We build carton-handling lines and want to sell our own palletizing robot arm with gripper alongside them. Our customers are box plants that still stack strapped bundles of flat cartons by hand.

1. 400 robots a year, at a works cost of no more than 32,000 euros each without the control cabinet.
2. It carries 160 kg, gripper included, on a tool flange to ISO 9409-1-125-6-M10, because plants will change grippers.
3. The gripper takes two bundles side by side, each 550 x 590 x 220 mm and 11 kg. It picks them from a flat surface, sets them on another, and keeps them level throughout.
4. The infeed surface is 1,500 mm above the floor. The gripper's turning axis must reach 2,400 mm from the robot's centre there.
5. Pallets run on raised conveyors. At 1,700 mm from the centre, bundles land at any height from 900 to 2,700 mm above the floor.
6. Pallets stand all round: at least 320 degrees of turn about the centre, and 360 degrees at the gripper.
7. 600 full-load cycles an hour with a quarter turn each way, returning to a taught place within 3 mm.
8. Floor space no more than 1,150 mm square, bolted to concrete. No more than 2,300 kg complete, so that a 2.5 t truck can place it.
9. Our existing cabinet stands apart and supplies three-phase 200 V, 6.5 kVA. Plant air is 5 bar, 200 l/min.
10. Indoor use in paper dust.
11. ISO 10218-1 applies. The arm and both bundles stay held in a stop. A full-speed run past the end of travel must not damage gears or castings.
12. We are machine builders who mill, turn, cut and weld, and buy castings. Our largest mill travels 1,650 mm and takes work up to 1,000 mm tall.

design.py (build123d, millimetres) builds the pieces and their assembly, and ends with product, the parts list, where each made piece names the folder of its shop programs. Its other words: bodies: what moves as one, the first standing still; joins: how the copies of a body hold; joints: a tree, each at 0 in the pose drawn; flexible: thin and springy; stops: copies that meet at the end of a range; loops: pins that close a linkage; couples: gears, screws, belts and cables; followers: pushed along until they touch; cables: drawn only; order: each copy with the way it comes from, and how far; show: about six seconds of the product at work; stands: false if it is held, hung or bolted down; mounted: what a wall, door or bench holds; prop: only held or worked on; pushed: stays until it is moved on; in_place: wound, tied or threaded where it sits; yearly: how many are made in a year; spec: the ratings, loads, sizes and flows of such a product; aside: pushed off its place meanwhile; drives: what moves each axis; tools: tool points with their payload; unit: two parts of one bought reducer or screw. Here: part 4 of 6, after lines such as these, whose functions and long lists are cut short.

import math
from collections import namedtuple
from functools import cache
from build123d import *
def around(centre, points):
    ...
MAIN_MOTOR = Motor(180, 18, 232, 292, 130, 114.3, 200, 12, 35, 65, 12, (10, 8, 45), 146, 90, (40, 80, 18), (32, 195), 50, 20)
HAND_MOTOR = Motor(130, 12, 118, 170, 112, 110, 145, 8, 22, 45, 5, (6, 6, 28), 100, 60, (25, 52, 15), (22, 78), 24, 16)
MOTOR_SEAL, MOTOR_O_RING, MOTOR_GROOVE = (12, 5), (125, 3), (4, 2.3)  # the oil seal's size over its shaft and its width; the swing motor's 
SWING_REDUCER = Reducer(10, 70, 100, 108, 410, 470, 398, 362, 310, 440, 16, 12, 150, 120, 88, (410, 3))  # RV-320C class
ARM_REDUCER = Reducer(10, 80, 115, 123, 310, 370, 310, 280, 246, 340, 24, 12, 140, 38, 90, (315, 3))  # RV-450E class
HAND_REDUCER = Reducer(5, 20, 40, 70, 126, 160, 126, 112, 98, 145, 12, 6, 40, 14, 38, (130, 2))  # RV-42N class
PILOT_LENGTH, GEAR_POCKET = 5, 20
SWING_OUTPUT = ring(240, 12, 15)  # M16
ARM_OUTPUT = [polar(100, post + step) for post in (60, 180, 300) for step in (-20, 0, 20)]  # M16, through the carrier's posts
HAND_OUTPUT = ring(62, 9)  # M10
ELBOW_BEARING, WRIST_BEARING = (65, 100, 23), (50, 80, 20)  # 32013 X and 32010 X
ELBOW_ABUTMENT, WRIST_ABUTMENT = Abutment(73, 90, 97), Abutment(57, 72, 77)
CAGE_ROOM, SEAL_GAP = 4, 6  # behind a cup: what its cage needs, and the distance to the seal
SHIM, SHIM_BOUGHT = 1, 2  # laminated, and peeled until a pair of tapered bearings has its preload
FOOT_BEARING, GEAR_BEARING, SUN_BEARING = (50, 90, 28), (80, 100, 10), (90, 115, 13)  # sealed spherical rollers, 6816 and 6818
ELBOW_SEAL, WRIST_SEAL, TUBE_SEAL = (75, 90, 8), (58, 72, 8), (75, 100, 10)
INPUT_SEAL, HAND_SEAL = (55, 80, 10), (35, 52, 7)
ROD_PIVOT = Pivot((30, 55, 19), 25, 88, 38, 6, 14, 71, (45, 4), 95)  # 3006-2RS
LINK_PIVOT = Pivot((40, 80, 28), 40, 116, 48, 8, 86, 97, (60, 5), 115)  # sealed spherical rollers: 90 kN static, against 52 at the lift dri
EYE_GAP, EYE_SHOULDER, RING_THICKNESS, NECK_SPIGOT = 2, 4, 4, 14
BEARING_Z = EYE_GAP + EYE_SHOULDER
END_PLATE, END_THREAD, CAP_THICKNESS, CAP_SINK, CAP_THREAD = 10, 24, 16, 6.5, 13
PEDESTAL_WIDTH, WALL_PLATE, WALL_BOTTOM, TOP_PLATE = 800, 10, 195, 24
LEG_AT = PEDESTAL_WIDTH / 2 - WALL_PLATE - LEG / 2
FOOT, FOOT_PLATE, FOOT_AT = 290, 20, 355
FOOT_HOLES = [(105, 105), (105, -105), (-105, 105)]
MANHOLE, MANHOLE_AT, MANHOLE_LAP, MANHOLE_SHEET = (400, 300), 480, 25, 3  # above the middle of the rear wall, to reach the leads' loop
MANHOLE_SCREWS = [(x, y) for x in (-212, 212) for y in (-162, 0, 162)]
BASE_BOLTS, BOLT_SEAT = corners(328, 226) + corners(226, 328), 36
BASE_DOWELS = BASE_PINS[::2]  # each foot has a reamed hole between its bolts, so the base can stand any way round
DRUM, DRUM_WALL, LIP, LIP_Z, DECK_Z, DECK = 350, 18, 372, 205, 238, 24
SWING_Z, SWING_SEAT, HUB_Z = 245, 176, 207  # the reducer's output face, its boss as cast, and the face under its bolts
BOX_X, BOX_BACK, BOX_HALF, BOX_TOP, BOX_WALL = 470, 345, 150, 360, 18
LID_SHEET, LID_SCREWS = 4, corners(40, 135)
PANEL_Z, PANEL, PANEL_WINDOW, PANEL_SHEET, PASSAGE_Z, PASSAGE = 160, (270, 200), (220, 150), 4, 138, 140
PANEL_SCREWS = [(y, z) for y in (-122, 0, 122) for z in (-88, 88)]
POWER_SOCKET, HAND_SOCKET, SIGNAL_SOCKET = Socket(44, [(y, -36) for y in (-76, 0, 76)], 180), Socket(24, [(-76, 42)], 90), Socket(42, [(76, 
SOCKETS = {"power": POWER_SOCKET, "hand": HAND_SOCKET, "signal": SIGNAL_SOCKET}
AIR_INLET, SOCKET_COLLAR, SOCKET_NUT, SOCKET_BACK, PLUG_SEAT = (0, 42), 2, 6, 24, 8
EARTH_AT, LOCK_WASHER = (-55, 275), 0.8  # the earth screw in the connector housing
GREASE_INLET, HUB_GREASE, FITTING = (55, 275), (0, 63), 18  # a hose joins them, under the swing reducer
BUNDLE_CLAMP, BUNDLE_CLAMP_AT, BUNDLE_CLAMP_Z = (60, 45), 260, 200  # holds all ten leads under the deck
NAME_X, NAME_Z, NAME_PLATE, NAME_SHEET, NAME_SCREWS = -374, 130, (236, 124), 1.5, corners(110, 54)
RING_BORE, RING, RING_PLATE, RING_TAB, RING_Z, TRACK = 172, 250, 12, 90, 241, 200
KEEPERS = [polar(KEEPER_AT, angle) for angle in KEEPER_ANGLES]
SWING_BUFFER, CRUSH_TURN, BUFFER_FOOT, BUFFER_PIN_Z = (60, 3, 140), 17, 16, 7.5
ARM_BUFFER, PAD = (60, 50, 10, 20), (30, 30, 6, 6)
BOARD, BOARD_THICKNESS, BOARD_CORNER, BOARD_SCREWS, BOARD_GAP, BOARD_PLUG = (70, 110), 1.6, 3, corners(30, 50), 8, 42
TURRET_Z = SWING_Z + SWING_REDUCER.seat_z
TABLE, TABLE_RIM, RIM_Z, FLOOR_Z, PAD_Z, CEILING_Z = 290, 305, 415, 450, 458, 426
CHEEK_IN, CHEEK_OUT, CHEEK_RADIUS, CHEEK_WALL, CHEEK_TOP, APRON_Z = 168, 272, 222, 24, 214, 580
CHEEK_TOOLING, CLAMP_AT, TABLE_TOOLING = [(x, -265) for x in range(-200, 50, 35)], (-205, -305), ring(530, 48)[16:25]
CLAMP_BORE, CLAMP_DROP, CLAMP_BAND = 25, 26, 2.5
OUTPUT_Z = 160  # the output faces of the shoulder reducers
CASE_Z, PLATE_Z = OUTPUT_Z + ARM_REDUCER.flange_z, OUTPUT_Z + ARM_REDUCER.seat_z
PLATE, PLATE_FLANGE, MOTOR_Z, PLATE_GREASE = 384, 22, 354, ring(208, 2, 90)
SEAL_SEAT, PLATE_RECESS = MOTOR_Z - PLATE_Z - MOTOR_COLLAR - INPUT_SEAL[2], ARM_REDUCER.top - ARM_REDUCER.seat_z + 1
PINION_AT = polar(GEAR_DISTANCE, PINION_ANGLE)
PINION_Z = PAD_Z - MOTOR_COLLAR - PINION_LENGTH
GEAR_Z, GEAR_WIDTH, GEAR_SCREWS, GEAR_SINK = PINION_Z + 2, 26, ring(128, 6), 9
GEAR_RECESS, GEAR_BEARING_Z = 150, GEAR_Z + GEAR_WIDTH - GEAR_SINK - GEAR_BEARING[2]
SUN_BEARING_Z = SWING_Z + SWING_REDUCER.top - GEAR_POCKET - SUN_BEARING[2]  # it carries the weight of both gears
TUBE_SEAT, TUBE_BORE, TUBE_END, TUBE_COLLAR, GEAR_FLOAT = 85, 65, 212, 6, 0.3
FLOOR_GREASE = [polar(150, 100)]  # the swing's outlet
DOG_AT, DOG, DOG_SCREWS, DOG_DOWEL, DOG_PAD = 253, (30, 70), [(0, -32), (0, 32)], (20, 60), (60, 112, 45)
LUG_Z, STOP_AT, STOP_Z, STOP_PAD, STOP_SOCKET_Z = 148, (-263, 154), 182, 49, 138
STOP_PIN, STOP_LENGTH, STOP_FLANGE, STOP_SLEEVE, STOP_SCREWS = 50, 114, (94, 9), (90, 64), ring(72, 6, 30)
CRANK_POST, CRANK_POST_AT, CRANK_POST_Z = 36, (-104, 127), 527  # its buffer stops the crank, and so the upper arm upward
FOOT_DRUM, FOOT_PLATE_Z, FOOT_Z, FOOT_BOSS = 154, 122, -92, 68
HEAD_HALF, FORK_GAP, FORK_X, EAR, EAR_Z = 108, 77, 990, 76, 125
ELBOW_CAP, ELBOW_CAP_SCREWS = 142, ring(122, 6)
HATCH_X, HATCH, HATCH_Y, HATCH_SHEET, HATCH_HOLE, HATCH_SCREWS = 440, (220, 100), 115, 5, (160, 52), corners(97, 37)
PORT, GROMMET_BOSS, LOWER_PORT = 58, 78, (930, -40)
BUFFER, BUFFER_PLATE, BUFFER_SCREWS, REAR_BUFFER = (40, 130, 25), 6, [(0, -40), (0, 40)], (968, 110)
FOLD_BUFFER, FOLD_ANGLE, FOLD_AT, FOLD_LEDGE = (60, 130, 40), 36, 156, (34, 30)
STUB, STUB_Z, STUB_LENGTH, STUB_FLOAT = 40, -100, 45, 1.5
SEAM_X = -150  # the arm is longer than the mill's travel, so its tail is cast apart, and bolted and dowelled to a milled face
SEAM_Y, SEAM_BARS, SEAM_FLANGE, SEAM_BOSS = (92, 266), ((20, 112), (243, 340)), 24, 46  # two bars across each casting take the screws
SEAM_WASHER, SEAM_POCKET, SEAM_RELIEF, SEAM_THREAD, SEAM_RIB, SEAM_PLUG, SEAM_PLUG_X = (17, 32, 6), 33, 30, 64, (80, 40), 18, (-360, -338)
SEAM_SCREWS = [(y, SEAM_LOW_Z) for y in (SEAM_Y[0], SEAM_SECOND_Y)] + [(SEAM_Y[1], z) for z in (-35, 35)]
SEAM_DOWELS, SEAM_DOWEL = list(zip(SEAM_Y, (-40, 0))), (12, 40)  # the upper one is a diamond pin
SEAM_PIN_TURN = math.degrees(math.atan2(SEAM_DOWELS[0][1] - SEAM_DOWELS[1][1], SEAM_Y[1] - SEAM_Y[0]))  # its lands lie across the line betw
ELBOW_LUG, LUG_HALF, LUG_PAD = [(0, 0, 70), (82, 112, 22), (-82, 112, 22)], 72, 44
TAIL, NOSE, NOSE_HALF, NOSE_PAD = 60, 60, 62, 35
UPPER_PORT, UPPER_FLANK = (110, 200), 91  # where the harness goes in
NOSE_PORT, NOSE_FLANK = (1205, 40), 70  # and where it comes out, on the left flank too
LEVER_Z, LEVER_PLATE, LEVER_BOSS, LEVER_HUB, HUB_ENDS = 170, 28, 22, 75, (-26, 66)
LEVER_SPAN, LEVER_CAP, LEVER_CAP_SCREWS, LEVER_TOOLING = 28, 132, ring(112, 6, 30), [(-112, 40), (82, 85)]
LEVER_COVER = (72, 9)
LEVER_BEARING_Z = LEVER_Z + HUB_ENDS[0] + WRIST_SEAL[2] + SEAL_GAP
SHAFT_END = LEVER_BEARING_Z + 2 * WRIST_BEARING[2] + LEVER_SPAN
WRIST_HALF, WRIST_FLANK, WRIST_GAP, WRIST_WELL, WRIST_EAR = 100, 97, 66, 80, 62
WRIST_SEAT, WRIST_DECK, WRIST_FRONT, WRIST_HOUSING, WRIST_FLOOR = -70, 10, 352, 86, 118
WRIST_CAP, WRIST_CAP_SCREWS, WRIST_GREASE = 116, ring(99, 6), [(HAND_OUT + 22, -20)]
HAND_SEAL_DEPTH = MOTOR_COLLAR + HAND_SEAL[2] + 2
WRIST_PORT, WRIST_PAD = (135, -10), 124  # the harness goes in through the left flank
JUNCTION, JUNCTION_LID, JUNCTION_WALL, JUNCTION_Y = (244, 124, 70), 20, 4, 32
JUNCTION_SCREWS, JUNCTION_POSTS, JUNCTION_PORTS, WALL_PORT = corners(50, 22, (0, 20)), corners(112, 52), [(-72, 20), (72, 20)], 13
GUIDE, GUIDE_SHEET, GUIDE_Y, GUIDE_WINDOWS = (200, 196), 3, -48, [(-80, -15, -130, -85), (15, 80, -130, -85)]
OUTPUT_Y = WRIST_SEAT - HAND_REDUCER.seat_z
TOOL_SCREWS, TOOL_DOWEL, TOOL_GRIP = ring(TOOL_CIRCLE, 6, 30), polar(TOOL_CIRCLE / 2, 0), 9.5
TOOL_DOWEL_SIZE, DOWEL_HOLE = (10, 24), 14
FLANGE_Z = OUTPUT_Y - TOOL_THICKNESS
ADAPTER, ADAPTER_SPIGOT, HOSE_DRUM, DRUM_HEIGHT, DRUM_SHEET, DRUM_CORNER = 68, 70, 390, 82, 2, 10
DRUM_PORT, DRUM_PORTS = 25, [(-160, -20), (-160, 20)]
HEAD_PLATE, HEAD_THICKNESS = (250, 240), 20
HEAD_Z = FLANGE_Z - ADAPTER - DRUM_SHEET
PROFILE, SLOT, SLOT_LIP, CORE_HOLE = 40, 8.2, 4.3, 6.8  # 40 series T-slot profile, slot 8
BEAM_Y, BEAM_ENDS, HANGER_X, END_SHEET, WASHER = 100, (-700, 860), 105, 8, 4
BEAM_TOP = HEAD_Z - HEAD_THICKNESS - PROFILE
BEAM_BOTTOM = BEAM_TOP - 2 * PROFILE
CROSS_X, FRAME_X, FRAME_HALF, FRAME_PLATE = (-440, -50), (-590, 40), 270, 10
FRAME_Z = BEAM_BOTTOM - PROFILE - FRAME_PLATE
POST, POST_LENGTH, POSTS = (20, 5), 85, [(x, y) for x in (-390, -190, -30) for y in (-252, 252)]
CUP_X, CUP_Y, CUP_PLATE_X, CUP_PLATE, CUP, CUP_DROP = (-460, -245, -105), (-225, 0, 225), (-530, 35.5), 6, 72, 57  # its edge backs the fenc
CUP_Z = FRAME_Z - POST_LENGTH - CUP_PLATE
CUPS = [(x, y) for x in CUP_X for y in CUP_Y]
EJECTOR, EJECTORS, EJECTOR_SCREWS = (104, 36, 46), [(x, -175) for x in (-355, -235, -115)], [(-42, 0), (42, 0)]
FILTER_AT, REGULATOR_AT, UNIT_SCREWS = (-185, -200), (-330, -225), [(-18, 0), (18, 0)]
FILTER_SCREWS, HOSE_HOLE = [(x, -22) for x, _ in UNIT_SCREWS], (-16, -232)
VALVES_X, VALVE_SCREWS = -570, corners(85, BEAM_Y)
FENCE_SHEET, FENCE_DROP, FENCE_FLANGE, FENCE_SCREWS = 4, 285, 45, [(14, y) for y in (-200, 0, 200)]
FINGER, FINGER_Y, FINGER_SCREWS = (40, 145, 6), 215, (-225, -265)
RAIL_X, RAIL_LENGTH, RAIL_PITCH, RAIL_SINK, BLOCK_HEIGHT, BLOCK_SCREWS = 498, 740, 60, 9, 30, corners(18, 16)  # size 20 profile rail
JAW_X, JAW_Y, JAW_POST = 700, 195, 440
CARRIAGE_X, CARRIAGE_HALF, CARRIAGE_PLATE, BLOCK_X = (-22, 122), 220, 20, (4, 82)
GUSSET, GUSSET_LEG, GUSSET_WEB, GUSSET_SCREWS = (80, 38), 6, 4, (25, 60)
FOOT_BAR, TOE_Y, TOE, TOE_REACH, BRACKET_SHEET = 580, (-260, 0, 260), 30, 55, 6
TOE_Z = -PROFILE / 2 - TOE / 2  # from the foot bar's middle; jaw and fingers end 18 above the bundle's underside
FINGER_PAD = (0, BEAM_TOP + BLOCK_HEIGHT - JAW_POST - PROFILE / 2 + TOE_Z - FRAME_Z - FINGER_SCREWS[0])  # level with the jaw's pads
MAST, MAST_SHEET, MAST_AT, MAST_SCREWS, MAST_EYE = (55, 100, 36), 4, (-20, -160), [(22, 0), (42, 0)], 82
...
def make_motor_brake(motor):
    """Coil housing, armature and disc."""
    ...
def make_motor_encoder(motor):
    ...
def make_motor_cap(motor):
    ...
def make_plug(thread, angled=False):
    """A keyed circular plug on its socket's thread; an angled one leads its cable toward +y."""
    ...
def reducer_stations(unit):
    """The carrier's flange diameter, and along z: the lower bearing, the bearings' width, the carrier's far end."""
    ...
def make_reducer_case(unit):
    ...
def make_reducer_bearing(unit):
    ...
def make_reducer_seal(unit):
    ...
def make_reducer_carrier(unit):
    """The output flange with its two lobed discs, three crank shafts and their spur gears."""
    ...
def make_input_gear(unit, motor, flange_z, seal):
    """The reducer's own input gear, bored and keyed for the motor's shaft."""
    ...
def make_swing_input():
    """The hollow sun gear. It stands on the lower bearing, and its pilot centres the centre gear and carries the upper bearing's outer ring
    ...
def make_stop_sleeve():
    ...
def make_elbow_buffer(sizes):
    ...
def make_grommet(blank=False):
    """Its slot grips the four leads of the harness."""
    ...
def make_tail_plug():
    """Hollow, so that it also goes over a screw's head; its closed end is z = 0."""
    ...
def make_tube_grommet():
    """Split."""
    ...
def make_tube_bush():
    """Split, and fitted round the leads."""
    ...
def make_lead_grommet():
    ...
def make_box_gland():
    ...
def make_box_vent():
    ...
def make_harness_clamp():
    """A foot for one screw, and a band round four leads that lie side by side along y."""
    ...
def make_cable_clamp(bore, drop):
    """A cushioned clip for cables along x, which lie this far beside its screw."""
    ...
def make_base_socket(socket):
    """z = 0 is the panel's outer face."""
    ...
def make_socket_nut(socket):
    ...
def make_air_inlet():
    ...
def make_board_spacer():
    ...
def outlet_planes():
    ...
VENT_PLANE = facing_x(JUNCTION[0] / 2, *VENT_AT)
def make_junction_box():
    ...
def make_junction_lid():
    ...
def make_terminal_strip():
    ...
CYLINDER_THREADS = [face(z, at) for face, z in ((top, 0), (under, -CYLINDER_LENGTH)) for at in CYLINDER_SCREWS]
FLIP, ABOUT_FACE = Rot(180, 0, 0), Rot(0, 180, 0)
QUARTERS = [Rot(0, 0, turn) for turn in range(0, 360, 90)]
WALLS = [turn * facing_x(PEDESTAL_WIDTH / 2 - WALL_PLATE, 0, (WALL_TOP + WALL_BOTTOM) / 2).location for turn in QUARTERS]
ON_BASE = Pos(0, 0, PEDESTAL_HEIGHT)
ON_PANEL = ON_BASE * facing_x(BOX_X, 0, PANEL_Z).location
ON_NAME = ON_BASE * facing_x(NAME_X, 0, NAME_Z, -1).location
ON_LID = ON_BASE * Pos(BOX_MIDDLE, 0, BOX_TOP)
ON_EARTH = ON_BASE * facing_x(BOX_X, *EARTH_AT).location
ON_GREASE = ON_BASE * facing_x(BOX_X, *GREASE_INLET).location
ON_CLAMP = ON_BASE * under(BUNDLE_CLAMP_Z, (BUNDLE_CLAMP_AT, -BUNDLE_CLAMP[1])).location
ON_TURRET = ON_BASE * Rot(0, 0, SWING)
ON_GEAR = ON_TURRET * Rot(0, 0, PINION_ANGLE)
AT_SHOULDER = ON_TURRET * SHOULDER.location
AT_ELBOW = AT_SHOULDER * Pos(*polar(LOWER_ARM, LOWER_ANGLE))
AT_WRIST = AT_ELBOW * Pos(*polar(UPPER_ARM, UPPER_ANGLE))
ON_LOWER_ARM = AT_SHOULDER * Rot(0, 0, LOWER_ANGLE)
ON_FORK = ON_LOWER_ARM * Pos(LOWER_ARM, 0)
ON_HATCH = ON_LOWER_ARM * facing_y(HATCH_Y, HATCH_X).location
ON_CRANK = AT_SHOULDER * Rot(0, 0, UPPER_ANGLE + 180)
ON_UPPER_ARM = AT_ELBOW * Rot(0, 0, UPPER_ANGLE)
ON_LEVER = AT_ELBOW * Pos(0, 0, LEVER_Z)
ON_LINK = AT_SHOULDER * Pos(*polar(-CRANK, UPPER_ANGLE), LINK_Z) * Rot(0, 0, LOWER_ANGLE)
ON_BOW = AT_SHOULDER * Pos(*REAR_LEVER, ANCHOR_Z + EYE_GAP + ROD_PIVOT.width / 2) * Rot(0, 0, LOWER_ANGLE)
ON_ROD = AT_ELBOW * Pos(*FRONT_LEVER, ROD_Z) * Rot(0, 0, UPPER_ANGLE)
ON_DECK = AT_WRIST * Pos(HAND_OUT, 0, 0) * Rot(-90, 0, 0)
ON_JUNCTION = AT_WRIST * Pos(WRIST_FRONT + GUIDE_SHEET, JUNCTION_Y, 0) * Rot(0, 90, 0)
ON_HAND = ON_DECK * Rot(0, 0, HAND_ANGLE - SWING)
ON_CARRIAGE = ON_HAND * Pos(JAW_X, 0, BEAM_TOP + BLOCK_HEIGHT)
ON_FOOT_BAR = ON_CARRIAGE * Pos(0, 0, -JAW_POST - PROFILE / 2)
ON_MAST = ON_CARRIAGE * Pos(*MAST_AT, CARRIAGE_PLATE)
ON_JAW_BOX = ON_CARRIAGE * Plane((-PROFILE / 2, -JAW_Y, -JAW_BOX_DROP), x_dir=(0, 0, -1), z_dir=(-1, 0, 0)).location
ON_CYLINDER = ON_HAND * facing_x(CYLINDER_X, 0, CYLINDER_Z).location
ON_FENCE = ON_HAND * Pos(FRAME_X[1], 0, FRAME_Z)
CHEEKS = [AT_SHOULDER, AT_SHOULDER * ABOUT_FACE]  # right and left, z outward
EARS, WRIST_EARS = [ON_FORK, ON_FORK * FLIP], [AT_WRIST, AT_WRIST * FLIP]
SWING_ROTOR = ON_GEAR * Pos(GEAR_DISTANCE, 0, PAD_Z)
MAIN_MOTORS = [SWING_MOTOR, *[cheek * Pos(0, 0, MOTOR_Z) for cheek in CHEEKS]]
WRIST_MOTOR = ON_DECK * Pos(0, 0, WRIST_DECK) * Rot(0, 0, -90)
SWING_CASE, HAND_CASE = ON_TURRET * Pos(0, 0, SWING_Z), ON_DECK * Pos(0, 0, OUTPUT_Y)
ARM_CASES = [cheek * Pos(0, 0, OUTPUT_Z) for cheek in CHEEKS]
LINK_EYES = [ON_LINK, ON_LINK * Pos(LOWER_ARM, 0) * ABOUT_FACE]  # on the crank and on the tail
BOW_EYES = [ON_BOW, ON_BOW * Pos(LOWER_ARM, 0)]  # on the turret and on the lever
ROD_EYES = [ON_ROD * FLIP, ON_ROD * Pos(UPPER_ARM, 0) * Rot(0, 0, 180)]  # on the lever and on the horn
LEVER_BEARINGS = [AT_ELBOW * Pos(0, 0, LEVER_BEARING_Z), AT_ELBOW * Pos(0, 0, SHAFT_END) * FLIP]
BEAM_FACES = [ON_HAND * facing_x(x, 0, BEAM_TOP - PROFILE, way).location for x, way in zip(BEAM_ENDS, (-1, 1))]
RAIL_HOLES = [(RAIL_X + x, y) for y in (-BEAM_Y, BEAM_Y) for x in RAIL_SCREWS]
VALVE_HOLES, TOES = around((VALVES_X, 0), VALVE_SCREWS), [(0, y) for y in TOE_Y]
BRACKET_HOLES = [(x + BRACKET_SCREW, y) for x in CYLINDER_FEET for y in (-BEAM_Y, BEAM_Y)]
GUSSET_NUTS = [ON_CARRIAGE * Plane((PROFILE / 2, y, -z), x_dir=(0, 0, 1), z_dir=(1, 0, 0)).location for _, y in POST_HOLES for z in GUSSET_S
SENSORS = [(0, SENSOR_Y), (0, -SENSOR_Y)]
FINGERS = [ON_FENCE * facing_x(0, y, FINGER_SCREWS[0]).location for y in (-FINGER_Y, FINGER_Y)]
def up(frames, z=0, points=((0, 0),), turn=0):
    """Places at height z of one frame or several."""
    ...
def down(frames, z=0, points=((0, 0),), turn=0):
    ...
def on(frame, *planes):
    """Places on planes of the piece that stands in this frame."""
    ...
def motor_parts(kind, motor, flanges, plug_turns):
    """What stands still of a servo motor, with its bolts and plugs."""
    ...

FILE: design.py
def case_parts(kind, unit, faces):
    """What goes with a reducer's case; faces are at its output face."""
    _, start, width, end = reducer_stations(unit)
    sunk = 0.385 * unit.o_ring[1]
    return {f"{kind} case": faces, f"{kind} seal": down(faces, start - 1), f"{kind} bearing": [place for face in faces for z in (start, end - width) for place in up(face, z)],
            f"{kind} O-ring": [place for face in faces for z in (unit.seat_z - sunk, unit.flange_z + sunk)[:2 if unit is ARM_REDUCER else 1] for place in up(face, z)]}


def eye_parts(kind, pivot, eyes):
    """What an eye carries."""
    return {f"{kind} bearing outer": up(eyes, EYE_SHOULDER - pivot.width / 2), f"{kind} ring": up(eyes, pivot.width / 2),
            "Ring screw": up(eyes, pivot.width / 2 + RING_THICKNESS, ring_holes(pivot))}


def rod_pin_parts(eyes):
    """What the link under these eyes carries."""
    faces = up(eyes, -ROD_PIVOT.width / 2 - EYE_GAP)
    return {"Rod spacer": faces, "Rod bearing inner": up(faces, BEARING_Z), "Rod pin": faces, "Pin screw": up(faces, ROD_PIVOT.width + ROD_PIVOT.head)}


def end_parts(ends):
    return {"End plate": ends, "End screw": up(ends, END_PLATE)}


def link_pin_parts(eye):
    face = up(eye, -LINK_PIVOT.width / 2 - EYE_GAP)
    return {"Link spacer": face, "Link bearing inner": up(face, BEARING_Z), "Link pin": down(face)}


def link_pin_end(eye):
    return down(eye, -LINK_PIVOT.width / 2 - EYE_GAP - LINK_PIVOT.grip)


def arm_rotor_parts(case, flange):
    return {"Main motor rotor": [flange], "Main motor key": [flange], "Arm reducer input": [case], "Input bolt": down(case, ARM_REDUCER.top - GEAR_POCKET + 0.5)}


def arm_carrier_parts(face):
    return {"Arm reducer carrier": face, "Output bolt": up(face, ARM_REDUCER.top - GEAR_POCKET, ARM_OUTPUT)}


CAP_SEAT = CAP_THICKNESS - CAP_SINK

# Where the copies of each piece stand, body by body; copies are numbered in this order.
PLACES = {
    "base": {
        "Pedestal foot": up(QUARTERS, 0, [(FOOT_AT, FOOT_AT)]),
        "Pedestal leg": up(QUARTERS, FOOT_PLATE, [(LEG_AT, LEG_AT)]),
        "Hatch wall": WALLS[:1],
        "Pedestal wall": WALLS[1:],
        "Pedestal hatch": up(WALLS[0], WALL_PLATE, [(0, MANHOLE_AT)]),
        "Hatch screw": up(WALLS[0], WALL_PLATE + MANHOLE_SHEET, around((0, MANHOLE_AT), MANHOLE_SCREWS)),
        "Pedestal top": up(ON_BASE, -TOP_PLATE),
        "Floor anchor": up(QUARTERS, FOOT_PLATE, around((FOOT_AT, FOOT_AT), FOOT_HOLES)),
        "Base dowel": up(ON_BASE, 0, BASE_DOWELS),
        "Base": [ON_BASE],
        "Base bolt": up(ON_BASE, BOLT_SEAT, BASE_BOLTS),
        "Tube seal": down(ON_BASE, SWING_Z - PILOT_LENGTH - 1),  # its lip looks up, at the grease
        "Swing reducer carrier": up(ON_BASE, SWING_Z),
        "Swing carrier bolt": down(ON_BASE, HUB_Z, SWING_OUTPUT),
        "Sun bearing outer": up(ON_BASE, SUN_BEARING_Z),
        "Buffer foot": (BUFFER_SEATS := on(ON_BASE, *swing_buffer_planes())),
        "Foot screw": up(BUFFER_SEATS, BUFFER_FOOT),
        "Swing buffer": BUFFER_SEATS,
        "Tube screw": [seat * BUFFER_PIN.location for seat in BUFFER_SEATS],
        "Keeper screw": up(ON_BASE, DECK_Z, KEEPERS),
        "Grease nipple": [ON_GREASE],
        "Grease fitting": down(ON_GREASE, -BOX_WALL) + down(ON_BASE, HUB_Z, [HUB_GREASE]),
        "Bundle clamp": [ON_CLAMP],
        "Clamp screw": up(ON_CLAMP, 2),
        "Earth screw": [ON_EARTH],
        "Earth washer": down(ON_EARTH, -BOX_WALL),
        "Earth nut": down(ON_EARTH, -BOX_WALL - LOCK_WASHER),
        "Box lid": [ON_LID],
        "Lid screw": up(ON_LID, LID_SHEET, LID_SCREWS),
        "Board spacer": down(ON_LID, 0, BOARD_SCREWS),
        "Battery board": down(ON_LID, -BOARD_GAP),
        "Board screw": down(ON_LID, -BOARD_GAP - BOARD_THICKNESS, BOARD_SCREWS),
        "Connector panel": [ON_PANEL],
        "Panel screw": up(ON_PANEL, PANEL_SHEET, PANEL_SCREWS),
        **{f"Base {kind} socket": up(ON_PANEL, PANEL_SHEET, socket.places) for kind, socket in SOCKETS.items()},
        **{f"Base {kind} nut": up(ON_PANEL, PANEL_SHEET, socket.places) for kind, socket in SOCKETS.items()},
        **{f"Base {kind} plug": up(ON_PANEL, PANEL_SHEET + PLUG_SEAT, socket.places, socket.turn) for kind, socket in SOCKETS.items()},
        "Air inlet": up(ON_PANEL, PANEL_SHEET, [AIR_INLET]),
        "Thin nut": down(ON_PANEL, 0, [AIR_INLET]),
        "Name plate": [ON_NAME],
        "Name screw": up(ON_NAME, NAME_SHEET, NAME_SCREWS)},
    "stop ring": {"Stop ring": up(ON_BASE, RING_Z), "Stop block": up(ON_BASE, RING_Z + RING_PLATE)},
    "turret": {
        "Turret": [ON_TURRET],
        "Cable tube": up(ON_TURRET, PAD_Z),
        "Tube grommet": up(ON_TURRET, PAD_Z + TUBE_COLLAR),
        "Tube bush": down(ON_TURRET, TUBE_END),
        "Gear bearing inner": up(ON_TURRET, GEAR_BEARING_Z),
        **case_parts("Swing reducer", SWING_REDUCER, [SWING_CASE]),
        "Swing case bolt": down(SWING_CASE, SWING_REDUCER.flange_z, case_holes(SWING_REDUCER)),
        "Swing dog": up(ON_TURRET, TURRET_Z, [(DOG_AT, 0)]),
        "Dog dowel": up(ON_TURRET, TURRET_Z - DOG_DOWEL[1] / 2, [(DOG_AT, 0)]),
        "Dog screw": down(ON_TURRET, TURRET_Z - DOG[1], around((DOG_AT, 0), DOG_SCREWS)),
        **case_parts("Arm reducer", ARM_REDUCER, ARM_CASES),
        "Motor plate": up(CHEEKS, PLATE_Z),
        "Input seal": up(CHEEKS, PLATE_Z + SEAL_SEAT),
        "Cheek screw": up(CHEEKS, PLATE_Z + PLATE_FLANGE, case_holes(ARM_REDUCER)),
        "Grease plug": up(ON_TURRET, FLOOR_Z, FLOOR_GREASE) + up(CHEEKS, MOTOR_Z, PLATE_GREASE),
        "Motor O-ring": up(ON_TURRET, PAD_Z - MOTOR_GROOVE[1] / 2, [PINION_AT]),
        **motor_parts("Main motor", MAIN_MOTOR, MAIN_MOTORS, [("Swing", 180), ("Shoulder", 0), ("Shoulder", 0)]),
        "Stop pin": up(AT_SHOULDER, STOP_Z, [STOP_AT]),
        "Stop screw": up(AT_SHOULDER, STOP_Z + STOP_FLANGE[1], around(STOP_AT, STOP_SCREWS)),
        "Stop sleeve": up(AT_SHOULDER, STOP_Z - STOP_LENGTH + 4, [STOP_AT]),
        "Arm buffer": on(ON_TURRET, top(CRANK_POST_Z, CRANK_POST_AT), drop_plane()),
        "Cable clamp": (CLAMPS := [AT_SHOULDER * Pos(*CLAMP_AT, CHEEK_OUT), AT_SHOULDER * Pos(*CLAMP_AT, -CHEEK_OUT) * ABOUT_FACE]),
        "Clamp screw": up(CLAMPS, 2),
        **rod_pin_parts(BOW_EYES[:1])},
    "swing gear": {
        "Swing reducer input": up(ON_GEAR, SWING_Z),
        "Sun bearing inner": up(ON_GEAR, SUN_BEARING_Z),
        "Centre gear": up(ON_GEAR, GEAR_Z),
        "Gear screw": up(ON_GEAR, GEAR_Z + GEAR_WIDTH - GEAR_SINK, GEAR_SCREWS),
        "Gear bearing outer": up(ON_GEAR, GEAR_BEARING_Z)},
    "swing rotor": {
        "Main motor rotor": [SWING_ROTOR],
        "Main motor key": [SWING_ROTOR],
        "Swing pinion": up(SWING_ROTOR, PINION_Z - PAD_Z),
        **end_parts(down(SWING_ROTOR, PINION_Z - PAD_Z))},
    "reach rotor": arm_rotor_parts(ARM_CASES[0], MAIN_MOTORS[1]),
    "lift rotor": arm_rotor_parts(ARM_CASES[1], MAIN_MOTORS[2]),
    "lower arm": {
        "Lower arm": [ON_LOWER_ARM],
        **arm_carrier_parts(up(ON_LOWER_ARM, OUTPUT_Z)),
        "Foot bearing outer": up(ON_LOWER_ARM, FOOT_Z),
        "Elbow bearing cup": up(EARS, EAR_Z - ELBOW_BEARING[2]),
        "Elbow seal": down(EARS, EAR_Z - ELBOW_BEARING[2] - SEAL_GAP) + up(ON_FORK, EAR_Z + CAP_THICKNESS - ELBOW_SEAL[2]),
        "Seal cap": up(EARS[0], EAR_Z),
        "Elbow cap": up(EARS[1], EAR_Z),
        "Cap screw": up(EARS, EAR_Z + CAP_SEAT, ELBOW_CAP_SCREWS),
        "Arm hatch": [ON_HATCH],
        "Hatch screw": up(ON_HATCH, HATCH_SHEET, HATCH_SCREWS),
        "Harness clamp": down(ON_HATCH),
        "Hatch clamp screw": down(ON_HATCH, -3),
        "Arm buffer": on(ON_LOWER_ARM, heel_plane()),
        "Grease nipple": on(ON_LOWER_ARM, FOOT_NIPPLE),
        "Fold buffer": (BUFFERS := on(ON_LOWER_ARM, *buffer_planes()))[:1],
        "Elbow buffer": BUFFERS[1:],
        "Buffer screw": up(BUFFERS, BUFFER_PLATE, BUFFER_SCREWS),
        "Grommet": down(ON_LOWER_ARM, -HEAD_HALF, [LOWER_PORT], 90)},
    "crank": {
        "Crank": [ON_CRANK],
        **arm_carrier_parts(down(ON_CRANK, -OUTPUT_Z)),
        "Crank stub": up(ON_CRANK, STUB_Z),
        "Grease nipple": on(ON_CRANK, CRANK_NIPPLE),
        "Foot bearing inner": up(ON_CRANK, FOOT_Z),
        **link_pin_parts(LINK_EYES[0]),
        **end_parts(link_pin_end(LINK_EYES[0]))},
    "drive link": {
        "Link tube": [ON_LINK * facing_x(LINK_PIVOT.neck).location],
        "Link eye": LINK_EYES,
        **eye_parts("Link", LINK_PIVOT, LINK_EYES)},
    "upper arm": {
        "Upper arm": [ON_UPPER_ARM],
        "Tail": [ON_UPPER_ARM],
        "Tail dowel": (SEAM_PINS := on(ON_UPPER_ARM, *seam_planes(SEAM_DOWELS, -1, SEAM_X + SEAM_DOWEL[1] / 2)))[:1],
        "Tail diamond pin": up(SEAM_PINS[1], turn=SEAM_PIN_TURN),
        "Tail washer": (SEAM_SEATS := on(ON_UPPER_ARM, *seam_planes(SEAM_SCREWS, -1, SEAM_X - SEAM_FLANGE))),
        "Tail screw": up(SEAM_SEATS, SEAM_WASHER[2]),
        "Tail plug": on(ON_UPPER_ARM, *[facing_x(x, y, z, -1) for x, (y, z) in zip(SEAM_PLUG_X, SEAM_SCREWS)]) + up(SEAM_SEATS[2:], SEAM_WASHER[2] + SEAM_PLUG + 0.5),
        "Grommet": down(ON_UPPER_ARM, -UPPER_FLANK, [UPPER_PORT]) + down(ON_UPPER_ARM, -NOSE_FLANK, [NOSE_PORT]),
        "Blank grommet": on(ON_UPPER_ARM, ARM_PORT_FACE),
        "Elbow spacer": up(EARS, LUG_HALF),
        "Elbow shim": up(EARS, EAR_Z - ELBOW_BEARING[2] - SHIM),
        "Elbow bearing cone": up(EARS, EAR_Z - ELBOW_BEARING[2]),
        "Elbow shaft": [ON_UPPER_ARM],
        "Lever spacer": up(AT_ELBOW, EAR_Z),
        "Cone spacer": up(AT_ELBOW, LEVER_BEARING_Z + WRIST_BEARING[2]),
        "Wrist spacer": up(WRIST_EARS, NOSE_HALF),
        "Wrist shim": up(AT_ELBOW, SHAFT_END - WRIST_BEARING[2] - SHIM) + up(WRIST_EARS, WRIST_HALF - WRIST_BEARING[2] - SHIM),
        "Wrist bearing cone": LEVER_BEARINGS + up(WRIST_EARS, WRIST_HALF - WRIST_BEARING[2]),
        "Wrist shaft": [AT_WRIST],
        **link_pin_parts(LINK_EYES[1]),
        "End plate": (ENDS := link_pin_end(LINK_EYES[1]) + up(AT_ELBOW, SHAFT_END) + up(WRIST_EARS, WRIST_HALF)),
        "Elbow end plate": up(EARS[1], EAR_Z),
        "End screw": up(ENDS + up(EARS[1], EAR_Z), END_PLATE)},
    "lever": {
        "Lever": [ON_LEVER],
        "Wrist seal": down(AT_ELBOW, LEVER_BEARING_Z - SEAL_GAP),
        "Wrist bearing cup": LEVER_BEARINGS,
        "Lever cap": up(ON_LEVER, HUB_ENDS[1]),
        "Lever cover": up(ON_LEVER, HUB_ENDS[1] + CAP_THICKNESS - LEVER_COVER[1]),
        "Cap screw": up(ON_LEVER, HUB_ENDS[1] + CAP_SEAT, LEVER_CAP_SCREWS),
        **rod_pin_parts([BOW_EYES[1], ROD_EYES[0]])},
    "bow": {"Bow": [ON_BOW], **eye_parts("Rod", ROD_PIVOT, BOW_EYES)},
    "rod": {
        "Rod tube": [ON_ROD * facing_x(ROD_PIVOT.neck).location],
        "Rod eye": ROD_EYES,
        **eye_parts("Rod", ROD_PIVOT, ROD_EYES)},
    "wrist": {
        "Wrist": [AT_WRIST],
        "Wrist seal": down(WRIST_EARS, WRIST_HALF - WRIST_BEARING[2] - SEAL_GAP),
        "Wrist bearing cup": up(WRIST_EARS, WRIST_HALF - WRIST_BEARING[2]),
        "Wrist cap": up(WRIST_EARS, WRIST_HALF),
        "Cap screw": up(WRIST_EARS, WRIST_HALF + CAP_SEAT, WRIST_CAP_SCREWS),
        **rod_pin_parts(ROD_EYES[1:]),
        **case_parts("Hand reducer", HAND_REDUCER, [HAND_CASE]),
        "Hand case screw": down(HAND_CASE, HAND_REDUCER.flange_z, case_holes(HAND_REDUCER)),
        "Hand seal": up(ON_DECK, WRIST_DECK - HAND_SEAL_DEPTH),
        **motor_parts("Hand motor", HAND_MOTOR, [WRIST_MOTOR], [("Hand", 180)]),
        "Grease nipple": down(AT_WRIST, -WRIST_FLANK, WRIST_GREASE),
        "Grommet": down(AT_WRIST, -WRIST_FLANK, [WRIST_PORT]),
        "Hose guide": up(ON_JUNCTION, -GUIDE_SHEET),
        "Junction box": [ON_JUNCTION],
        "Terminal strip": up(ON_JUNCTION, JUNCTION_WALL),
        "Junction screw": up(ON_JUNCTION, JUNCTION_WALL, JUNCTION_SCREWS),
        "Lead grommet": up(ON_JUNCTION, JUNCTION_WALL, JUNCTION_PORTS),
        "Box gland": on(ON_JUNCTION, *outlet_planes()),
        "Box vent": on(ON_JUNCTION, VENT_PLANE),
        "Junction lid": up(ON_JUNCTION, JUNCTION[2]),
        "Junction lid screw": up(ON_JUNCTION, JUNCTION[2] + JUNCTION_LID, JUNCTION_POSTS)},
    "hand rotor": {
        "Hand motor rotor": [WRIST_MOTOR],
        "Hand motor key": [WRIST_MOTOR],
        "Hand reducer input": up(HAND_CASE, turn=-90),
        "Hand input screw": down(HAND_CASE, HAND_REDUCER.top - GEAR_POCKET + 0.5)},
    "hand": {
        "Hand reducer carrier": up(ON_HAND, OUTPUT_Y),
        "Tool flange": up(ON_HAND, OUTPUT_Y),
        "Flange screw": down(ON_HAND, OUTPUT_Y - TOOL_GRIP, HAND_OUTPUT),
        "Tool dowel": down(ON_HAND, FLANGE_Z + TOOL_DOWEL_SIZE[1] / 2, [TOOL_DOWEL]),
        "Grease plug": on(ON_HAND * Pos(0, 0, OUTPUT_Y), FLANGE_DRAIN),
        "Hand adapter": up(ON_HAND, FLANGE_Z),

        "Hose drum": up(ON_HAND, HEAD_Z),
        "Drum grommet": up(ON_HAND, HEAD_Z + DRUM_SHEET, DRUM_PORTS),
        "Head plate": up(ON_HAND, HEAD_Z - HEAD_THICKNESS),
        "Hand screw": down(ON_HAND, HEAD_Z - HEAD_THICKNESS, TOOL_SCREWS),
        "Hanger rail": up(ON_HAND, BEAM_TOP + PROFILE / 2, [(-HANGER_X, 0), (HANGER_X, 0)], 90),
        "Beam": up(ON_HAND, BEAM_TOP - PROFILE, [(0, -BEAM_Y), (0, BEAM_Y)]),
        "Washer": down(ON_HAND, BEAM_BOTTOM, HANGER_SCREWS),
        "Hanger screw": down(ON_HAND, BEAM_BOTTOM - WASHER, HANGER_SCREWS),
        "Slot nut M8": down(ON_HAND, BEAM_BOTTOM, FRAME_SCREWS + BRACKET_HOLES),
        "Slot nut M5": up(ON_HAND, BEAM_TOP, RAIL_HOLES + VALVE_HOLES),
        "Beam end": BEAM_FACES[1:],
        "Blue beam end": BEAM_FACES[:1],
        "Profile screw": up(BEAM_FACES, END_SHEET, END_HOLES),
        "Guide rail": up(ON_HAND, BEAM_TOP, [(RAIL_X, -BEAM_Y), (RAIL_X, BEAM_Y)]),
        "Rail screw": up(ON_HAND, BEAM_TOP + 18 - RAIL_SINK, RAIL_HOLES) + up(ON_HAND, BEAM_TOP + 10, VALVE_HOLES),
        "Valve block": up(ON_HAND, BEAM_TOP, [(VALVES_X, 0)]),
        "Cylinder bracket": up(ON_HAND, BEAM_BOTTOM - BRACKET_SHEET, [(x, 0) for x in CYLINDER_FEET]),
        "Bracket screw": down(ON_HAND, BEAM_BOTTOM - BRACKET_SHEET, BRACKET_HOLES),
        "Cylinder barrel": [ON_CYLINDER],
        "Cylinder screw": up(on(ON_CYLINDER, *CYLINDER_THREADS), BRACKET_SHEET),
        "Cross rail": up(ON_HAND, BEAM_BOTTOM - PROFILE / 2, [(x, 0) for x in CROSS_X], 90),
        "Frame plate": up(ON_HAND, FRAME_Z),
        "Frame screw": down(ON_HAND, FRAME_Z, FRAME_SCREWS),
        "Lead grommet": up(ON_HAND, FRAME_Z + FRAME_PLATE, [HOSE_HOLE]),
        "Air filter": up(ON_HAND, FRAME_Z + FRAME_PLATE, [FILTER_AT]),
        "Regulator": up(ON_HAND, FRAME_Z + FRAME_PLATE, [REGULATOR_AT]),
        "Ejector": down(ON_HAND, FRAME_Z, EJECTORS),
        "Unit screw": down(ON_HAND, FRAME_Z, UNIT_HOLES) + down(ON_HAND, FRAME_Z - 8, EJECTOR_HOLES),
        "Fence": [ON_FENCE],
        "Fence screw": down(ON_HAND, FRAME_Z - FENCE_SHEET, FENCE_SCREWS),
        "Finger": FINGERS,
        "Jaw pad": up(FINGERS, FINGER[2], [FINGER_PAD]),
        "Finger screw": [ON_FENCE * facing_x(-FENCE_SHEET, y, z, -1).location for y in (-FINGER_Y, FINGER_Y) for z in FINGER_SCREWS],
        "Cup post": up(ON_HAND, FRAME_Z - POST_LENGTH, POSTS),
        "Cup plate": up(ON_HAND, CUP_Z),
        "Post screw": down(ON_HAND, CUP_Z, POSTS),
        "Cup stem": up(ON_HAND, CUP_Z, CUPS),
        "Thin nut": up(ON_HAND, CUP_Z + CUP_PLATE, CUPS),
        "Suction cup": up(ON_HAND, CUP_Z, CUPS),
        "Carton bundle": up(ON_HAND, CUP_Z - CUP_DROP, [(BUNDLE_X, 0)]),
        "Bundle strap": up(ON_HAND, CUP_Z - CUP_DROP, [(BUNDLE_X - STRAP_X, 0), (BUNDLE_X + STRAP_X, 0)])},
    "jaw": {
        "Guide block": up(ON_CARRIAGE, -BLOCK_HEIGHT, BLOCKS),
        "Carriage": [ON_CARRIAGE],
        "Block screw": up(ON_CARRIAGE, CARRIAGE_PLATE, BLOCK_HOLES),
        "Unit screw": up(ON_JAW_BOX, JAW_BOX_FOOT) + up(ON_MAST, MAST_SHEET, MAST_SCREWS),
        "Cable mast": [ON_MAST],
        "Lead grommet": on(ON_MAST, facing_x(MAST_SHEET, 0, MAST_EYE)),
        "Cylinder rod": [ON_CYLINDER],
        "Rod bracket": down(ON_CARRIAGE, 0, [(ROD_END_X - JAW_X, 0)]),
        "Rod coupling": up(ON_CYLINDER, ROD_END),
        "Rod nut": up(ON_CYLINDER, ROD_END + BRACKET_SHEET) + up(ON_CYLINDER, ROD_END - COUPLING[1] - ROD_NUT),
        "Jaw post": [place * Rot(0, 90, 0) for place in up(ON_CARRIAGE, 0, POST_HOLES)],
        "Jaw screw": up(ON_CARRIAGE, CARRIAGE_PLATE + WASHER, POST_HOLES),
        "Gusset": up(ON_CARRIAGE, 0, [(PROFILE / 2, y) for _, y in POST_HOLES]),
        "Foot bar": up(ON_FOOT_BAR, turn=90),
        "Washer": down(ON_FOOT_BAR, -PROFILE / 2, POST_HOLES) + up(ON_CARRIAGE, CARRIAGE_PLATE, POST_HOLES),
        "Frame screw": down(ON_FOOT_BAR, -PROFILE / 2 - WASHER, POST_HOLES),
        "Slot nut M8": down(ON_FOOT_BAR, -PROFILE / 2, TOES, 90) + GUSSET_NUTS,
        "Toe": up(ON_FOOT_BAR, TOE_Z, TOES),
        "Toe screw": down(ON_FOOT_BAR, TOE_Z - TOE / 2, TOES),
        "Carriage screw": down(ON_CARRIAGE, -BRACKET_SHEET, ROD_BRACKET_HOLES) + down(ON_CARRIAGE, -GUSSET_LEG, GUSSET_HOLES),
        "Bracket screw": up(GUSSET_NUTS, GUSSET_LEG),
        "Jaw pad": on(ON_FOOT_BAR, *[facing_x(-TOE_REACH, y, TOE_Z, -1) for y in TOE_Y]),
        "Slot nut M5": up(ON_FOOT_BAR, PROFILE / 2, SENSORS, 90) + [ON_JAW_BOX],
        "Jaw box": [ON_JAW_BOX],
        "Load sensor": up(ON_FOOT_BAR, PROFILE / 2, SENSORS),
        "Rail screw": up(ON_FOOT_BAR, PROFILE / 2 + 10, SENSORS)}}

# All screws are set with thread locker, which also seals those that enter a grease room; caps and reducer faces go on with flange sealant.
SCREWS = {  # thread and length; class 12.9
    "Base bolt": (20, 60), "Swing carrier bolt": (16, 60), "Swing case bolt": (12, 50), "Gear screw": (8, 30), "Dog screw": (16, 100), "Pin screw": (12, 70),
    "Lid screw": (6, 12), "Panel screw": (6, 12), "Board screw": (3, 6), "Name screw": (4, 8), "Clamp screw": (6, 12), "Earth screw": (8, 30),
    "Cheek screw": (12, 80), "Output bolt": (16, 130), "Input bolt": (12, 45), "Main motor bolt": (12, 35), "Cap screw": (6, 20), "Hatch screw": (6, 12), "Ring screw": (5, 12),
    "Hand case screw": (6, 35), "Hand motor bolt": (8, 25), "Hand input screw": (5, 35), "Junction screw": (5, 16), "Junction lid screw": (4, 30), "Flange screw": (10, 25),
    "Hand screw": (10, 110), "Hanger screw": (8, 140), "Profile screw": (8, 25), "Rail screw": (5, 20), "Bracket screw": (8, 16), "Cylinder screw": (6, 16), "Frame screw": (8, 60),
    "Unit screw": (5, 16), "Fence screw": (6, 12), "Finger screw": (5, 10), "Post screw": (8, 100), "Hatch clamp screw": (5, 8),
    "Tail screw": (16, 90), "Buffer screw": (8, 20), "Tube screw": (5, 12), "Block screw": (5, 25), "Jaw screw": (8, 45), "Carriage screw": (8, 20)}
SUNK_SCREWS = {"End screw": (12, 30), "Stop screw": (8, 25), "Foot screw": (12, 35), "Toe screw": (8, 40)}


def places(name):
    return [place for parts in PLACES.values() for place in parts.get(name, [])]


def screw(name):
    return make_screw(*(SCREWS | SUNK_SCREWS)[name], name in SUNK_SCREWS)


if __name__ == "__main__":
    assembly = Compound(children=[
        *[place * make_pedestal_foot() for place in places("Pedestal foot")],  # Pedestal foot
        *[place * make_pedestal_leg() for place in places("Pedestal leg")],  # Pedestal leg
        *[place * make_pedestal_wall() for place in places("Pedestal wall")],  # Pedestal wall
        *[place * make_hatch_wall() for place in places("Hatch wall")],  # Hatch wall
        *[place * make_pedestal_hatch() for place in places("Pedestal hatch")],  # Pedestal hatch
        *[place * make_pedestal_top() for place in places("Pedestal top")],  # Pedestal top
        *[place * make_floor_anchor() for place in places("Floor anchor")],  # Floor anchor
        *[place * make_base_dowel() for place in places("Base dowel")],  # Base dowel
        *[place * make_base() for place in places("Base")],  # Base
        *[place * screw("Base bolt") for place in places("Base bolt")],  # Base bolt
        *[place * make_shaft_seal(*TUBE_SEAL) for place in places("Tube seal")],  # Tube seal
        *[place * make_reducer_carrier(SWING_REDUCER) for place in places("Swing reducer carrier")],  # Swing reducer carrier
        *[place * screw("Swing carrier bolt") for place in places("Swing carrier bolt")],  # Swing carrier bolt
        *[place * make_ball_outer(*SUN_BEARING) for place in places("Sun bearing outer")],  # Sun bearing outer
        *[place * make_swing_buffer() for place in places("Swing buffer")],  # Swing buffer
        *[place * make_buffer_foot() for place in places("Buffer foot")],  # Buffer foot
        *[place * screw("Foot screw") for place in places("Foot screw")],  # Foot screw
        *[place * screw("Tube screw") for place in places("Tube screw")],  # Tube screw
        *[place * make_keeper_screw() for place in places("Keeper screw")],  # Keeper screw
        *[place * make_grease_fitting() for place in places("Grease fitting")],  # Grease fitting
        *[place * make_cable_clamp(*BUNDLE_CLAMP) for place in places("Bundle clamp")],  # Bundle clamp
        *[place * screw("Earth screw") for place in places("Earth screw")],  # Earth screw
        *[place * make_earth_washer() for place in places("Earth washer")],  # Earth washer
        *[place * make_thin_nut(8, 13) for place in places("Earth nut")],  # Earth nut
        *[place * make_box_lid() for place in places("Box lid")],  # Box lid
        *[place * screw("Lid screw") for place in places("Lid screw")],  # Lid screw
        *[place * make_board_spacer() for place in places("Board spacer")],  # Board spacer
        *[place * make_battery_board() for place in places("Battery board")],  # Battery board
        *[place * screw("Board screw") for place in places("Board screw")],  # Board screw
        *[place * make_connector_panel() for place in places("Connector panel")],  # Connector panel
        *[place * screw("Panel screw") for place in places("Panel screw")],  # Panel screw
        *[place * make_base_socket(POWER_SOCKET) for place in places("Base power socket")],  # Base power socket
        *[place * make_base_socket(HAND_SOCKET) for place in places("Base hand socket")],  # Base hand socket
        *[place * make_base_socket(SIGNAL_SOCKET) for place in places("Base signal socket")],  # Base signal socket
        *[place * make_socket_nut(POWER_SOCKET) for place in places("Base power nut")],  # Base power nut
        *[place * make_socket_nut(HAND_SOCKET) for place in places("Base hand nut")],  # Base hand nut
        *[place * make_socket_nut(SIGNAL_SOCKET) for place in places("Base signal nut")],  # Base signal nut
        *[place * make_plug(POWER_SOCKET.thread, angled=True) for place in places("Base power plug")],  # Base power plug
        *[place * make_plug(HAND_SOCKET.thread, angled=True) for place in places("Base hand plug")],  # Base hand plug
        *[place * make_plug(SIGNAL_SOCKET.thread, angled=True) for place in places("Base signal plug")],  # Base signal plug
        *[place * make_air_inlet() for place in places("Air inlet")],  # Air inlet
        *[place * make_thin_nut(16, 24) for place in places("Thin nut")],  # Thin nut
        *[place * make_name_plate() for place in places("Name plate")],  # Name plate
        *[place * screw("Name screw") for place in places("Name screw")],  # Name screw
        *[place * make_stop_ring() for place in places("Stop ring")],  # Stop ring
        *[place * make_stop_block() for place in places("Stop block")],  # Stop block
        *[place * make_turret() for place in places("Turret")],  # Turret
        *[place * make_cable_tube() for place in places("Cable tube")],  # Cable tube
        *[place * make_tube_grommet() for place in places("Tube grommet")],  # Tube grommet
        *[place * make_tube_bush() for place in places("Tube bush")],  # Tube bush
        *[place * make_ball_inner(*GEAR_BEARING) for place in places("Gear bearing inner")],  # Gear bearing inner
        *[place * make_reducer_case(SWING_REDUCER) for place in places("Swing reducer case")],  # Swing reducer case
        *[place * make_reducer_seal(SWING_REDUCER) for place in places("Swing reducer seal")],  # Swing reducer seal
        *[place * make_reducer_bearing(SWING_REDUCER) for place in places("Swing reducer bearing")],  # Swing reducer bearing
        *[place * make_o_ring(*SWING_REDUCER.o_ring) for place in places("Swing reducer O-ring")],  # Swing reducer O-ring
        *[place * screw("Swing case bolt") for place in places("Swing case bolt")],  # Swing case bolt
        *[place * make_swing_dog() for place in places("Swing dog")],  # Swing dog
        *[place * make_dowel(*DOG_DOWEL) for place in places("Dog dowel")],  # Dog dowel
        *[place * screw("Dog screw") for place in places("Dog screw")],  # Dog screw
        *[place * make_reducer_case(ARM_REDUCER) for place in places("Arm reducer case")],  # Arm reducer case
        *[place * make_reducer_seal(ARM_REDUCER) for place in places("Arm reducer seal")],  # Arm reducer seal
        *[place * make_reducer_bearing(ARM_REDUCER) for place in places("Arm reducer bearing")],  # Arm reducer bearing
        *[place * make_o_ring(*ARM_REDUCER.o_ring) for place in places("Arm reducer O-ring")],  # Arm reducer O-ring
        *[place * make_motor_plate() for place in places("Motor plate")],  # Motor plate
        *[place * make_shaft_seal(*INPUT_SEAL) for place in places("Input seal")],  # Input seal
        *[place * screw("Cheek screw") for place in places("Cheek screw")],  # Cheek screw
        *[place * make_grease_plug() for place in places("Grease plug")],  # Grease plug
        *[place * make_grease_nipple() for place in places("Grease nipple")],  # Grease nipple
        *[place * make_o_ring(*MOTOR_O_RING) for place in places("Motor O-ring")],  # Motor O-ring
        *[place * make_motor_frame(MAIN_MOTOR) for place in places("Main motor frame")],  # Main motor frame
        *[place * make_motor_stator(MAIN_MOTOR) for place in places("Main motor stator")],  # Main motor stator
        *[place * make_motor_brake(MAIN_MOTOR) for place in places("Main motor brake")],  # Main motor brake
        *[place * make_motor_encoder(MAIN_MOTOR) for place in places("Main motor encoder")],  # Main motor encoder
        *[place * make_motor_cap(MAIN_MOTOR) for place in places("Main motor cap")],  # Main motor cap
        *[place * make_motor_bearing(MAIN_MOTOR) for place in places("Main motor bearing")],  # Main motor bearing
        *[place * make_motor_seal(MAIN_MOTOR) for place in places("Main motor seal")],  # Main motor seal
        *[place * screw("Main motor bolt") for place in places("Main motor bolt")],  # Main motor bolt
        *[place * make_plug(MAIN_MOTOR.power, angled=True) for place in places("Swing power plug")],  # Swing power plug
        *[place * make_plug(MAIN_MOTOR.signal, angled=True) for place in places("Swing encoder plug")],  # Swing encoder plug
        *[place * make_plug(MAIN_MOTOR.power) for place in places("Shoulder power plug")],  # Shoulder power plug
        *[place * make_plug(MAIN_MOTOR.signal) for place in places("Shoulder encoder plug")],  # Shoulder encoder plug
        *[place * make_stop_pin() for place in places("Stop pin")],  # Stop pin
        *[place * screw("Stop screw") for place in places("Stop screw")],  # Stop screw
        *[place * make_stop_sleeve() for place in places("Stop sleeve")],  # Stop sleeve
        *[place * make_buffer(*ARM_BUFFER) for place in places("Arm buffer")],  # Arm buffer
        *[place * make_cable_clamp(CLAMP_BORE, CLAMP_DROP) for place in places("Cable clamp")],  # Cable clamp
        *[place * screw("Clamp screw") for place in places("Clamp screw")],  # Clamp screw
        *[place * make_rod_spacer() for place in places("Rod spacer")],  # Rod spacer
        *[place * make_ball_inner(*ROD_PIVOT.bearing) for place in places("Rod bearing inner")],  # Rod bearing inner
        *[place * make_rod_pin() for place in places("Rod pin")],  # Rod pin
        *[place * screw("Pin screw") for place in places("Pin screw")],  # Pin screw
        *[place * make_swing_input() for place in places("Swing reducer input")],  # Swing reducer input
        *[place * make_ball_inner(*SUN_BEARING) for place in places("Sun bearing inner")],  # Sun bearing inner
        *[place * make_centre_gear() for place in places("Centre gear")],  # Centre gear
        *[place * screw("Gear screw") for place in places("Gear screw")],  # Gear screw
        *[place * make_ball_outer(*GEAR_BEARING) for place in places("Gear bearing outer")],  # Gear bearing outer
        *[place * make_motor_rotor(MAIN_MOTOR) for place in places("Main motor rotor")],  # Main motor rotor
        *[place * make_key(MAIN_MOTOR) for place in places("Main motor key")],  # Main motor key
        *[place * make_swing_pinion() for place in places("Swing pinion")],  # Swing pinion
        *[place * make_end_plate() for place in places("End plate")],  # End plate
        *[place * screw("End screw") for place in places("End screw")],  # End screw
        *[place * make_input_gear(ARM_REDUCER, MAIN_MOTOR, MOTOR_Z - OUTPUT_Z, INPUT_SEAL) for place in places("Arm reducer input")],  # Arm reducer input
        *[place * screw("Input bolt") for place in places("Input bolt")],  # Input bolt
        *[place * make_lower_arm() for place in places("Lower arm")],  # Lower arm
        *[place * make_reducer_carrier(ARM_REDUCER) for place in places("Arm reducer carrier")],  # Arm reducer carrier
        *[place * screw("Output bolt") for place in places("Output bolt")],  # Output bolt
        *[place * make_ball_outer(*FOOT_BEARING) for place in places("Foot bearing outer")],  # Foot bearing outer
        *[place * make_taper_cup(*ELBOW_BEARING) for place in places("Elbow bearing cup")],  # Elbow bearing cup
        *[place * make_shaft_seal(*ELBOW_SEAL) for place in places("Elbow seal")],  # Elbow seal
        *[place * make_seal_cap() for place in places("Seal cap")],  # Seal cap
        *[place * make_elbow_cap() for place in places("Elbow cap")],  # Elbow cap
        *[place * screw("Cap screw") for place in places("Cap screw")],  # Cap screw
        *[place * make_arm_hatch() for place in places("Arm hatch")],  # Arm hatch
        *[place * screw("Hatch screw") for place in places("Hatch screw")],  # Hatch screw
        *[place * make_harness_clamp() for place in places("Harness clamp")],  # Harness clamp
        *[place * screw("Hatch clamp screw") for place in places("Hatch clamp screw")],  # Hatch clamp screw
        *[place * make_elbow_buffer(BUFFER) for place in places("Elbow buffer")],  # Elbow buffer
        *[place * make_elbow_buffer(FOLD_BUFFER) for place in places("Fold buffer")],  # Fold buffer
        *[place * screw("Buffer screw") for place in places("Buffer screw")],  # Buffer screw
        *[place * make_grommet() for place in places("Grommet")],  # Grommet
        *[place * make_crank() for place in places("Crank")],  # Crank
        *[place * make_crank_stub() for place in places("Crank stub")],  # Crank stub
        *[place * make_ball_inner(*FOOT_BEARING) for place in places("Foot bearing inner")],  # Foot bearing inner
        *[place * make_link_spacer() for place in places("Link spacer")],  # Link spacer
        *[place * make_ball_inner(*LINK_PIVOT.bearing) for place in places("Link bearing inner")],  # Link bearing inner
        *[place * make_link_pin() for place in places("Link pin")],  # Link pin
        *[place * make_link_tube() for place in places("Link tube")],  # Link tube
        *[place * make_link_eye() for place in places("Link eye")],  # Link eye
        *[place * make_ball_outer(*LINK_PIVOT.bearing) for place in places("Link bearing outer")],  # Link bearing outer
        *[place * make_link_ring() for place in places("Link ring")],  # Link ring
        *[place * screw("Ring screw") for place in places("Ring screw")],  # Ring screw
        *[place * make_upper_arm() for place in places("Upper arm")],  # Upper arm
        *[place * make_tail() for place in places("Tail")],  # Tail
        *[place * make_dowel(*SEAM_DOWEL) for place in places("Tail dowel")],  # Tail dowel
        *[place * make_diamond_pin(*SEAM_DOWEL) for place in places("Tail diamond pin")],  # Tail diamond pin
        *[place * screw("Tail screw") for place in places("Tail screw")],  # Tail screw
        *[place * make_tail_washer() for place in places("Tail washer")],  # Tail washer
        *[place * make_tail_plug() for place in places("Tail plug")],  # Tail plug
        *[place * make_grommet(blank=True) for place in places("Blank grommet")],  # Blank grommet
        *[place * make_elbow_spacer() for place in places("Elbow spacer")],  # Elbow spacer
        *[place * make_shim(ELBOW_BEARING[0], ELBOW_ABUTMENT.shaft) for place in places("Elbow shim")],  # Elbow shim
        *[place * make_taper_cone(*ELBOW_BEARING) for place in places("Elbow bearing cone")],  # Elbow bearing cone
        *[place * make_elbow_shaft() for place in places("Elbow shaft")],  # Elbow shaft
        *[place * make_elbow_end_plate() for place in places("Elbow end plate")],  # Elbow end plate
        *[place * make_lever_spacer() for place in places("Lever spacer")],  # Lever spacer
        *[place * make_cone_spacer() for place in places("Cone spacer")],  # Cone spacer
        *[place * make_wrist_spacer() for place in places("Wrist spacer")],  # Wrist spacer
        *[place * make_shim(WRIST_BEARING[0], WRIST_ABUTMENT.shaft) for place in places("Wrist shim")],  # Wrist shim
        *[place * make_taper_cone(*WRIST_BEARING) for place in places("Wrist bearing cone")],  # Wrist bearing cone
        *[place * make_wrist_shaft() for place in places("Wrist shaft")],  # Wrist shaft
        *[place * make_lever() for place in places("Lever")],  # Lever
        *[place * make_shaft_seal(*WRIST_SEAL) for place in places("Wrist seal")],  # Wrist seal
        *[place * make_taper_cup(*WRIST_BEARING) for place in places("Wrist bearing cup")],  # Wrist bearing cup
        *[place * make_lever_cap() for place in places("Lever cap")],  # Lever cap
        *[place * make_end_cover() for place in places("Lever cover")],  # Lever cover
        *[place * make_bow() for place in places("Bow")],  # Bow
        *[place * make_ball_outer(*ROD_PIVOT.bearing) for place in places("Rod bearing outer")],  # Rod bearing outer
        *[place * make_rod_ring() for place in places("Rod ring")],  # Rod ring
        *[place * make_rod_tube() for place in places("Rod tube")],  # Rod tube
        *[place * make_rod_eye() for place in places("Rod eye")],  # Rod eye
        *[place * make_wrist() for place in places("Wrist")],  # Wrist
        *[place * make_wrist_cap() for place in places("Wrist cap")],  # Wrist cap
        *[place * make_reducer_case(HAND_REDUCER) for place in places("Hand reducer case")],  # Hand reducer case
        *[place * make_reducer_seal(HAND_REDUCER) for place in places("Hand reducer seal")],  # Hand reducer seal
        *[place * make_reducer_bearing(HAND_REDUCER) for place in places("Hand reducer bearing")],  # Hand reducer bearing
        *[place * make_o_ring(*HAND_REDUCER.o_ring) for place in places("Hand reducer O-ring")],  # Hand reducer O-ring
        *[place * screw("Hand case screw") for place in places("Hand case screw")],  # Hand case screw
        *[place * make_shaft_seal(*HAND_SEAL) for place in places("Hand seal")],  # Hand seal
        *[place * make_motor_frame(HAND_MOTOR) for place in places("Hand motor frame")],  # Hand motor frame
        *[place * make_motor_stator(HAND_MOTOR) for place in places("Hand motor stator")],  # Hand motor stator
        *[place * make_motor_brake(HAND_MOTOR) for place in places("Hand motor brake")],  # Hand motor brake
        *[place * make_motor_encoder(HAND_MOTOR) for place in places("Hand motor encoder")],  # Hand motor encoder
        *[place * make_motor_cap(HAND_MOTOR) for place in places("Hand motor cap")],  # Hand motor cap
        *[place * make_motor_bearing(HAND_MOTOR) for place in places("Hand motor bearing")],  # Hand motor bearing
        *[place * make_motor_seal(HAND_MOTOR) for place in places("Hand motor seal")],  # Hand motor seal
        *[place * screw("Hand motor bolt") for place in places("Hand motor bolt")],  # Hand motor bolt
        *[place * make_plug(HAND_MOTOR.power, angled=True) for place in places("Hand power plug")],  # Hand power plug
        *[place * make_plug(HAND_MOTOR.signal, angled=True) for place in places("Hand encoder plug")],  # Hand encoder plug
        *[place * make_hose_guide() for place in places("Hose guide")],  # Hose guide
        *[place * make_junction_box() for place in places("Junction box")],  # Junction box
        *[place * make_terminal_strip() for place in places("Terminal strip")],  # Terminal strip
        *[place * screw("Junction screw") for place in places("Junction screw")],  # Junction screw
        *[place * make_lead_grommet() for place in places("Lead grommet")],  # Lead grommet
        *[place * make_box_gland() for place in places("Box gland")],  # Box gland
        *[place * make_box_vent() for place in places("Box vent")],  # Box vent
        *[place * make_junction_lid() for place in places("Junction lid")],  # Junction lid
        *[place * screw("Junction lid screw") for place in places("Junction lid screw")],  # Junction lid screw
        *[place * make_motor_rotor(HAND_MOTOR) for place in places("Hand motor rotor")],  # Hand motor rotor
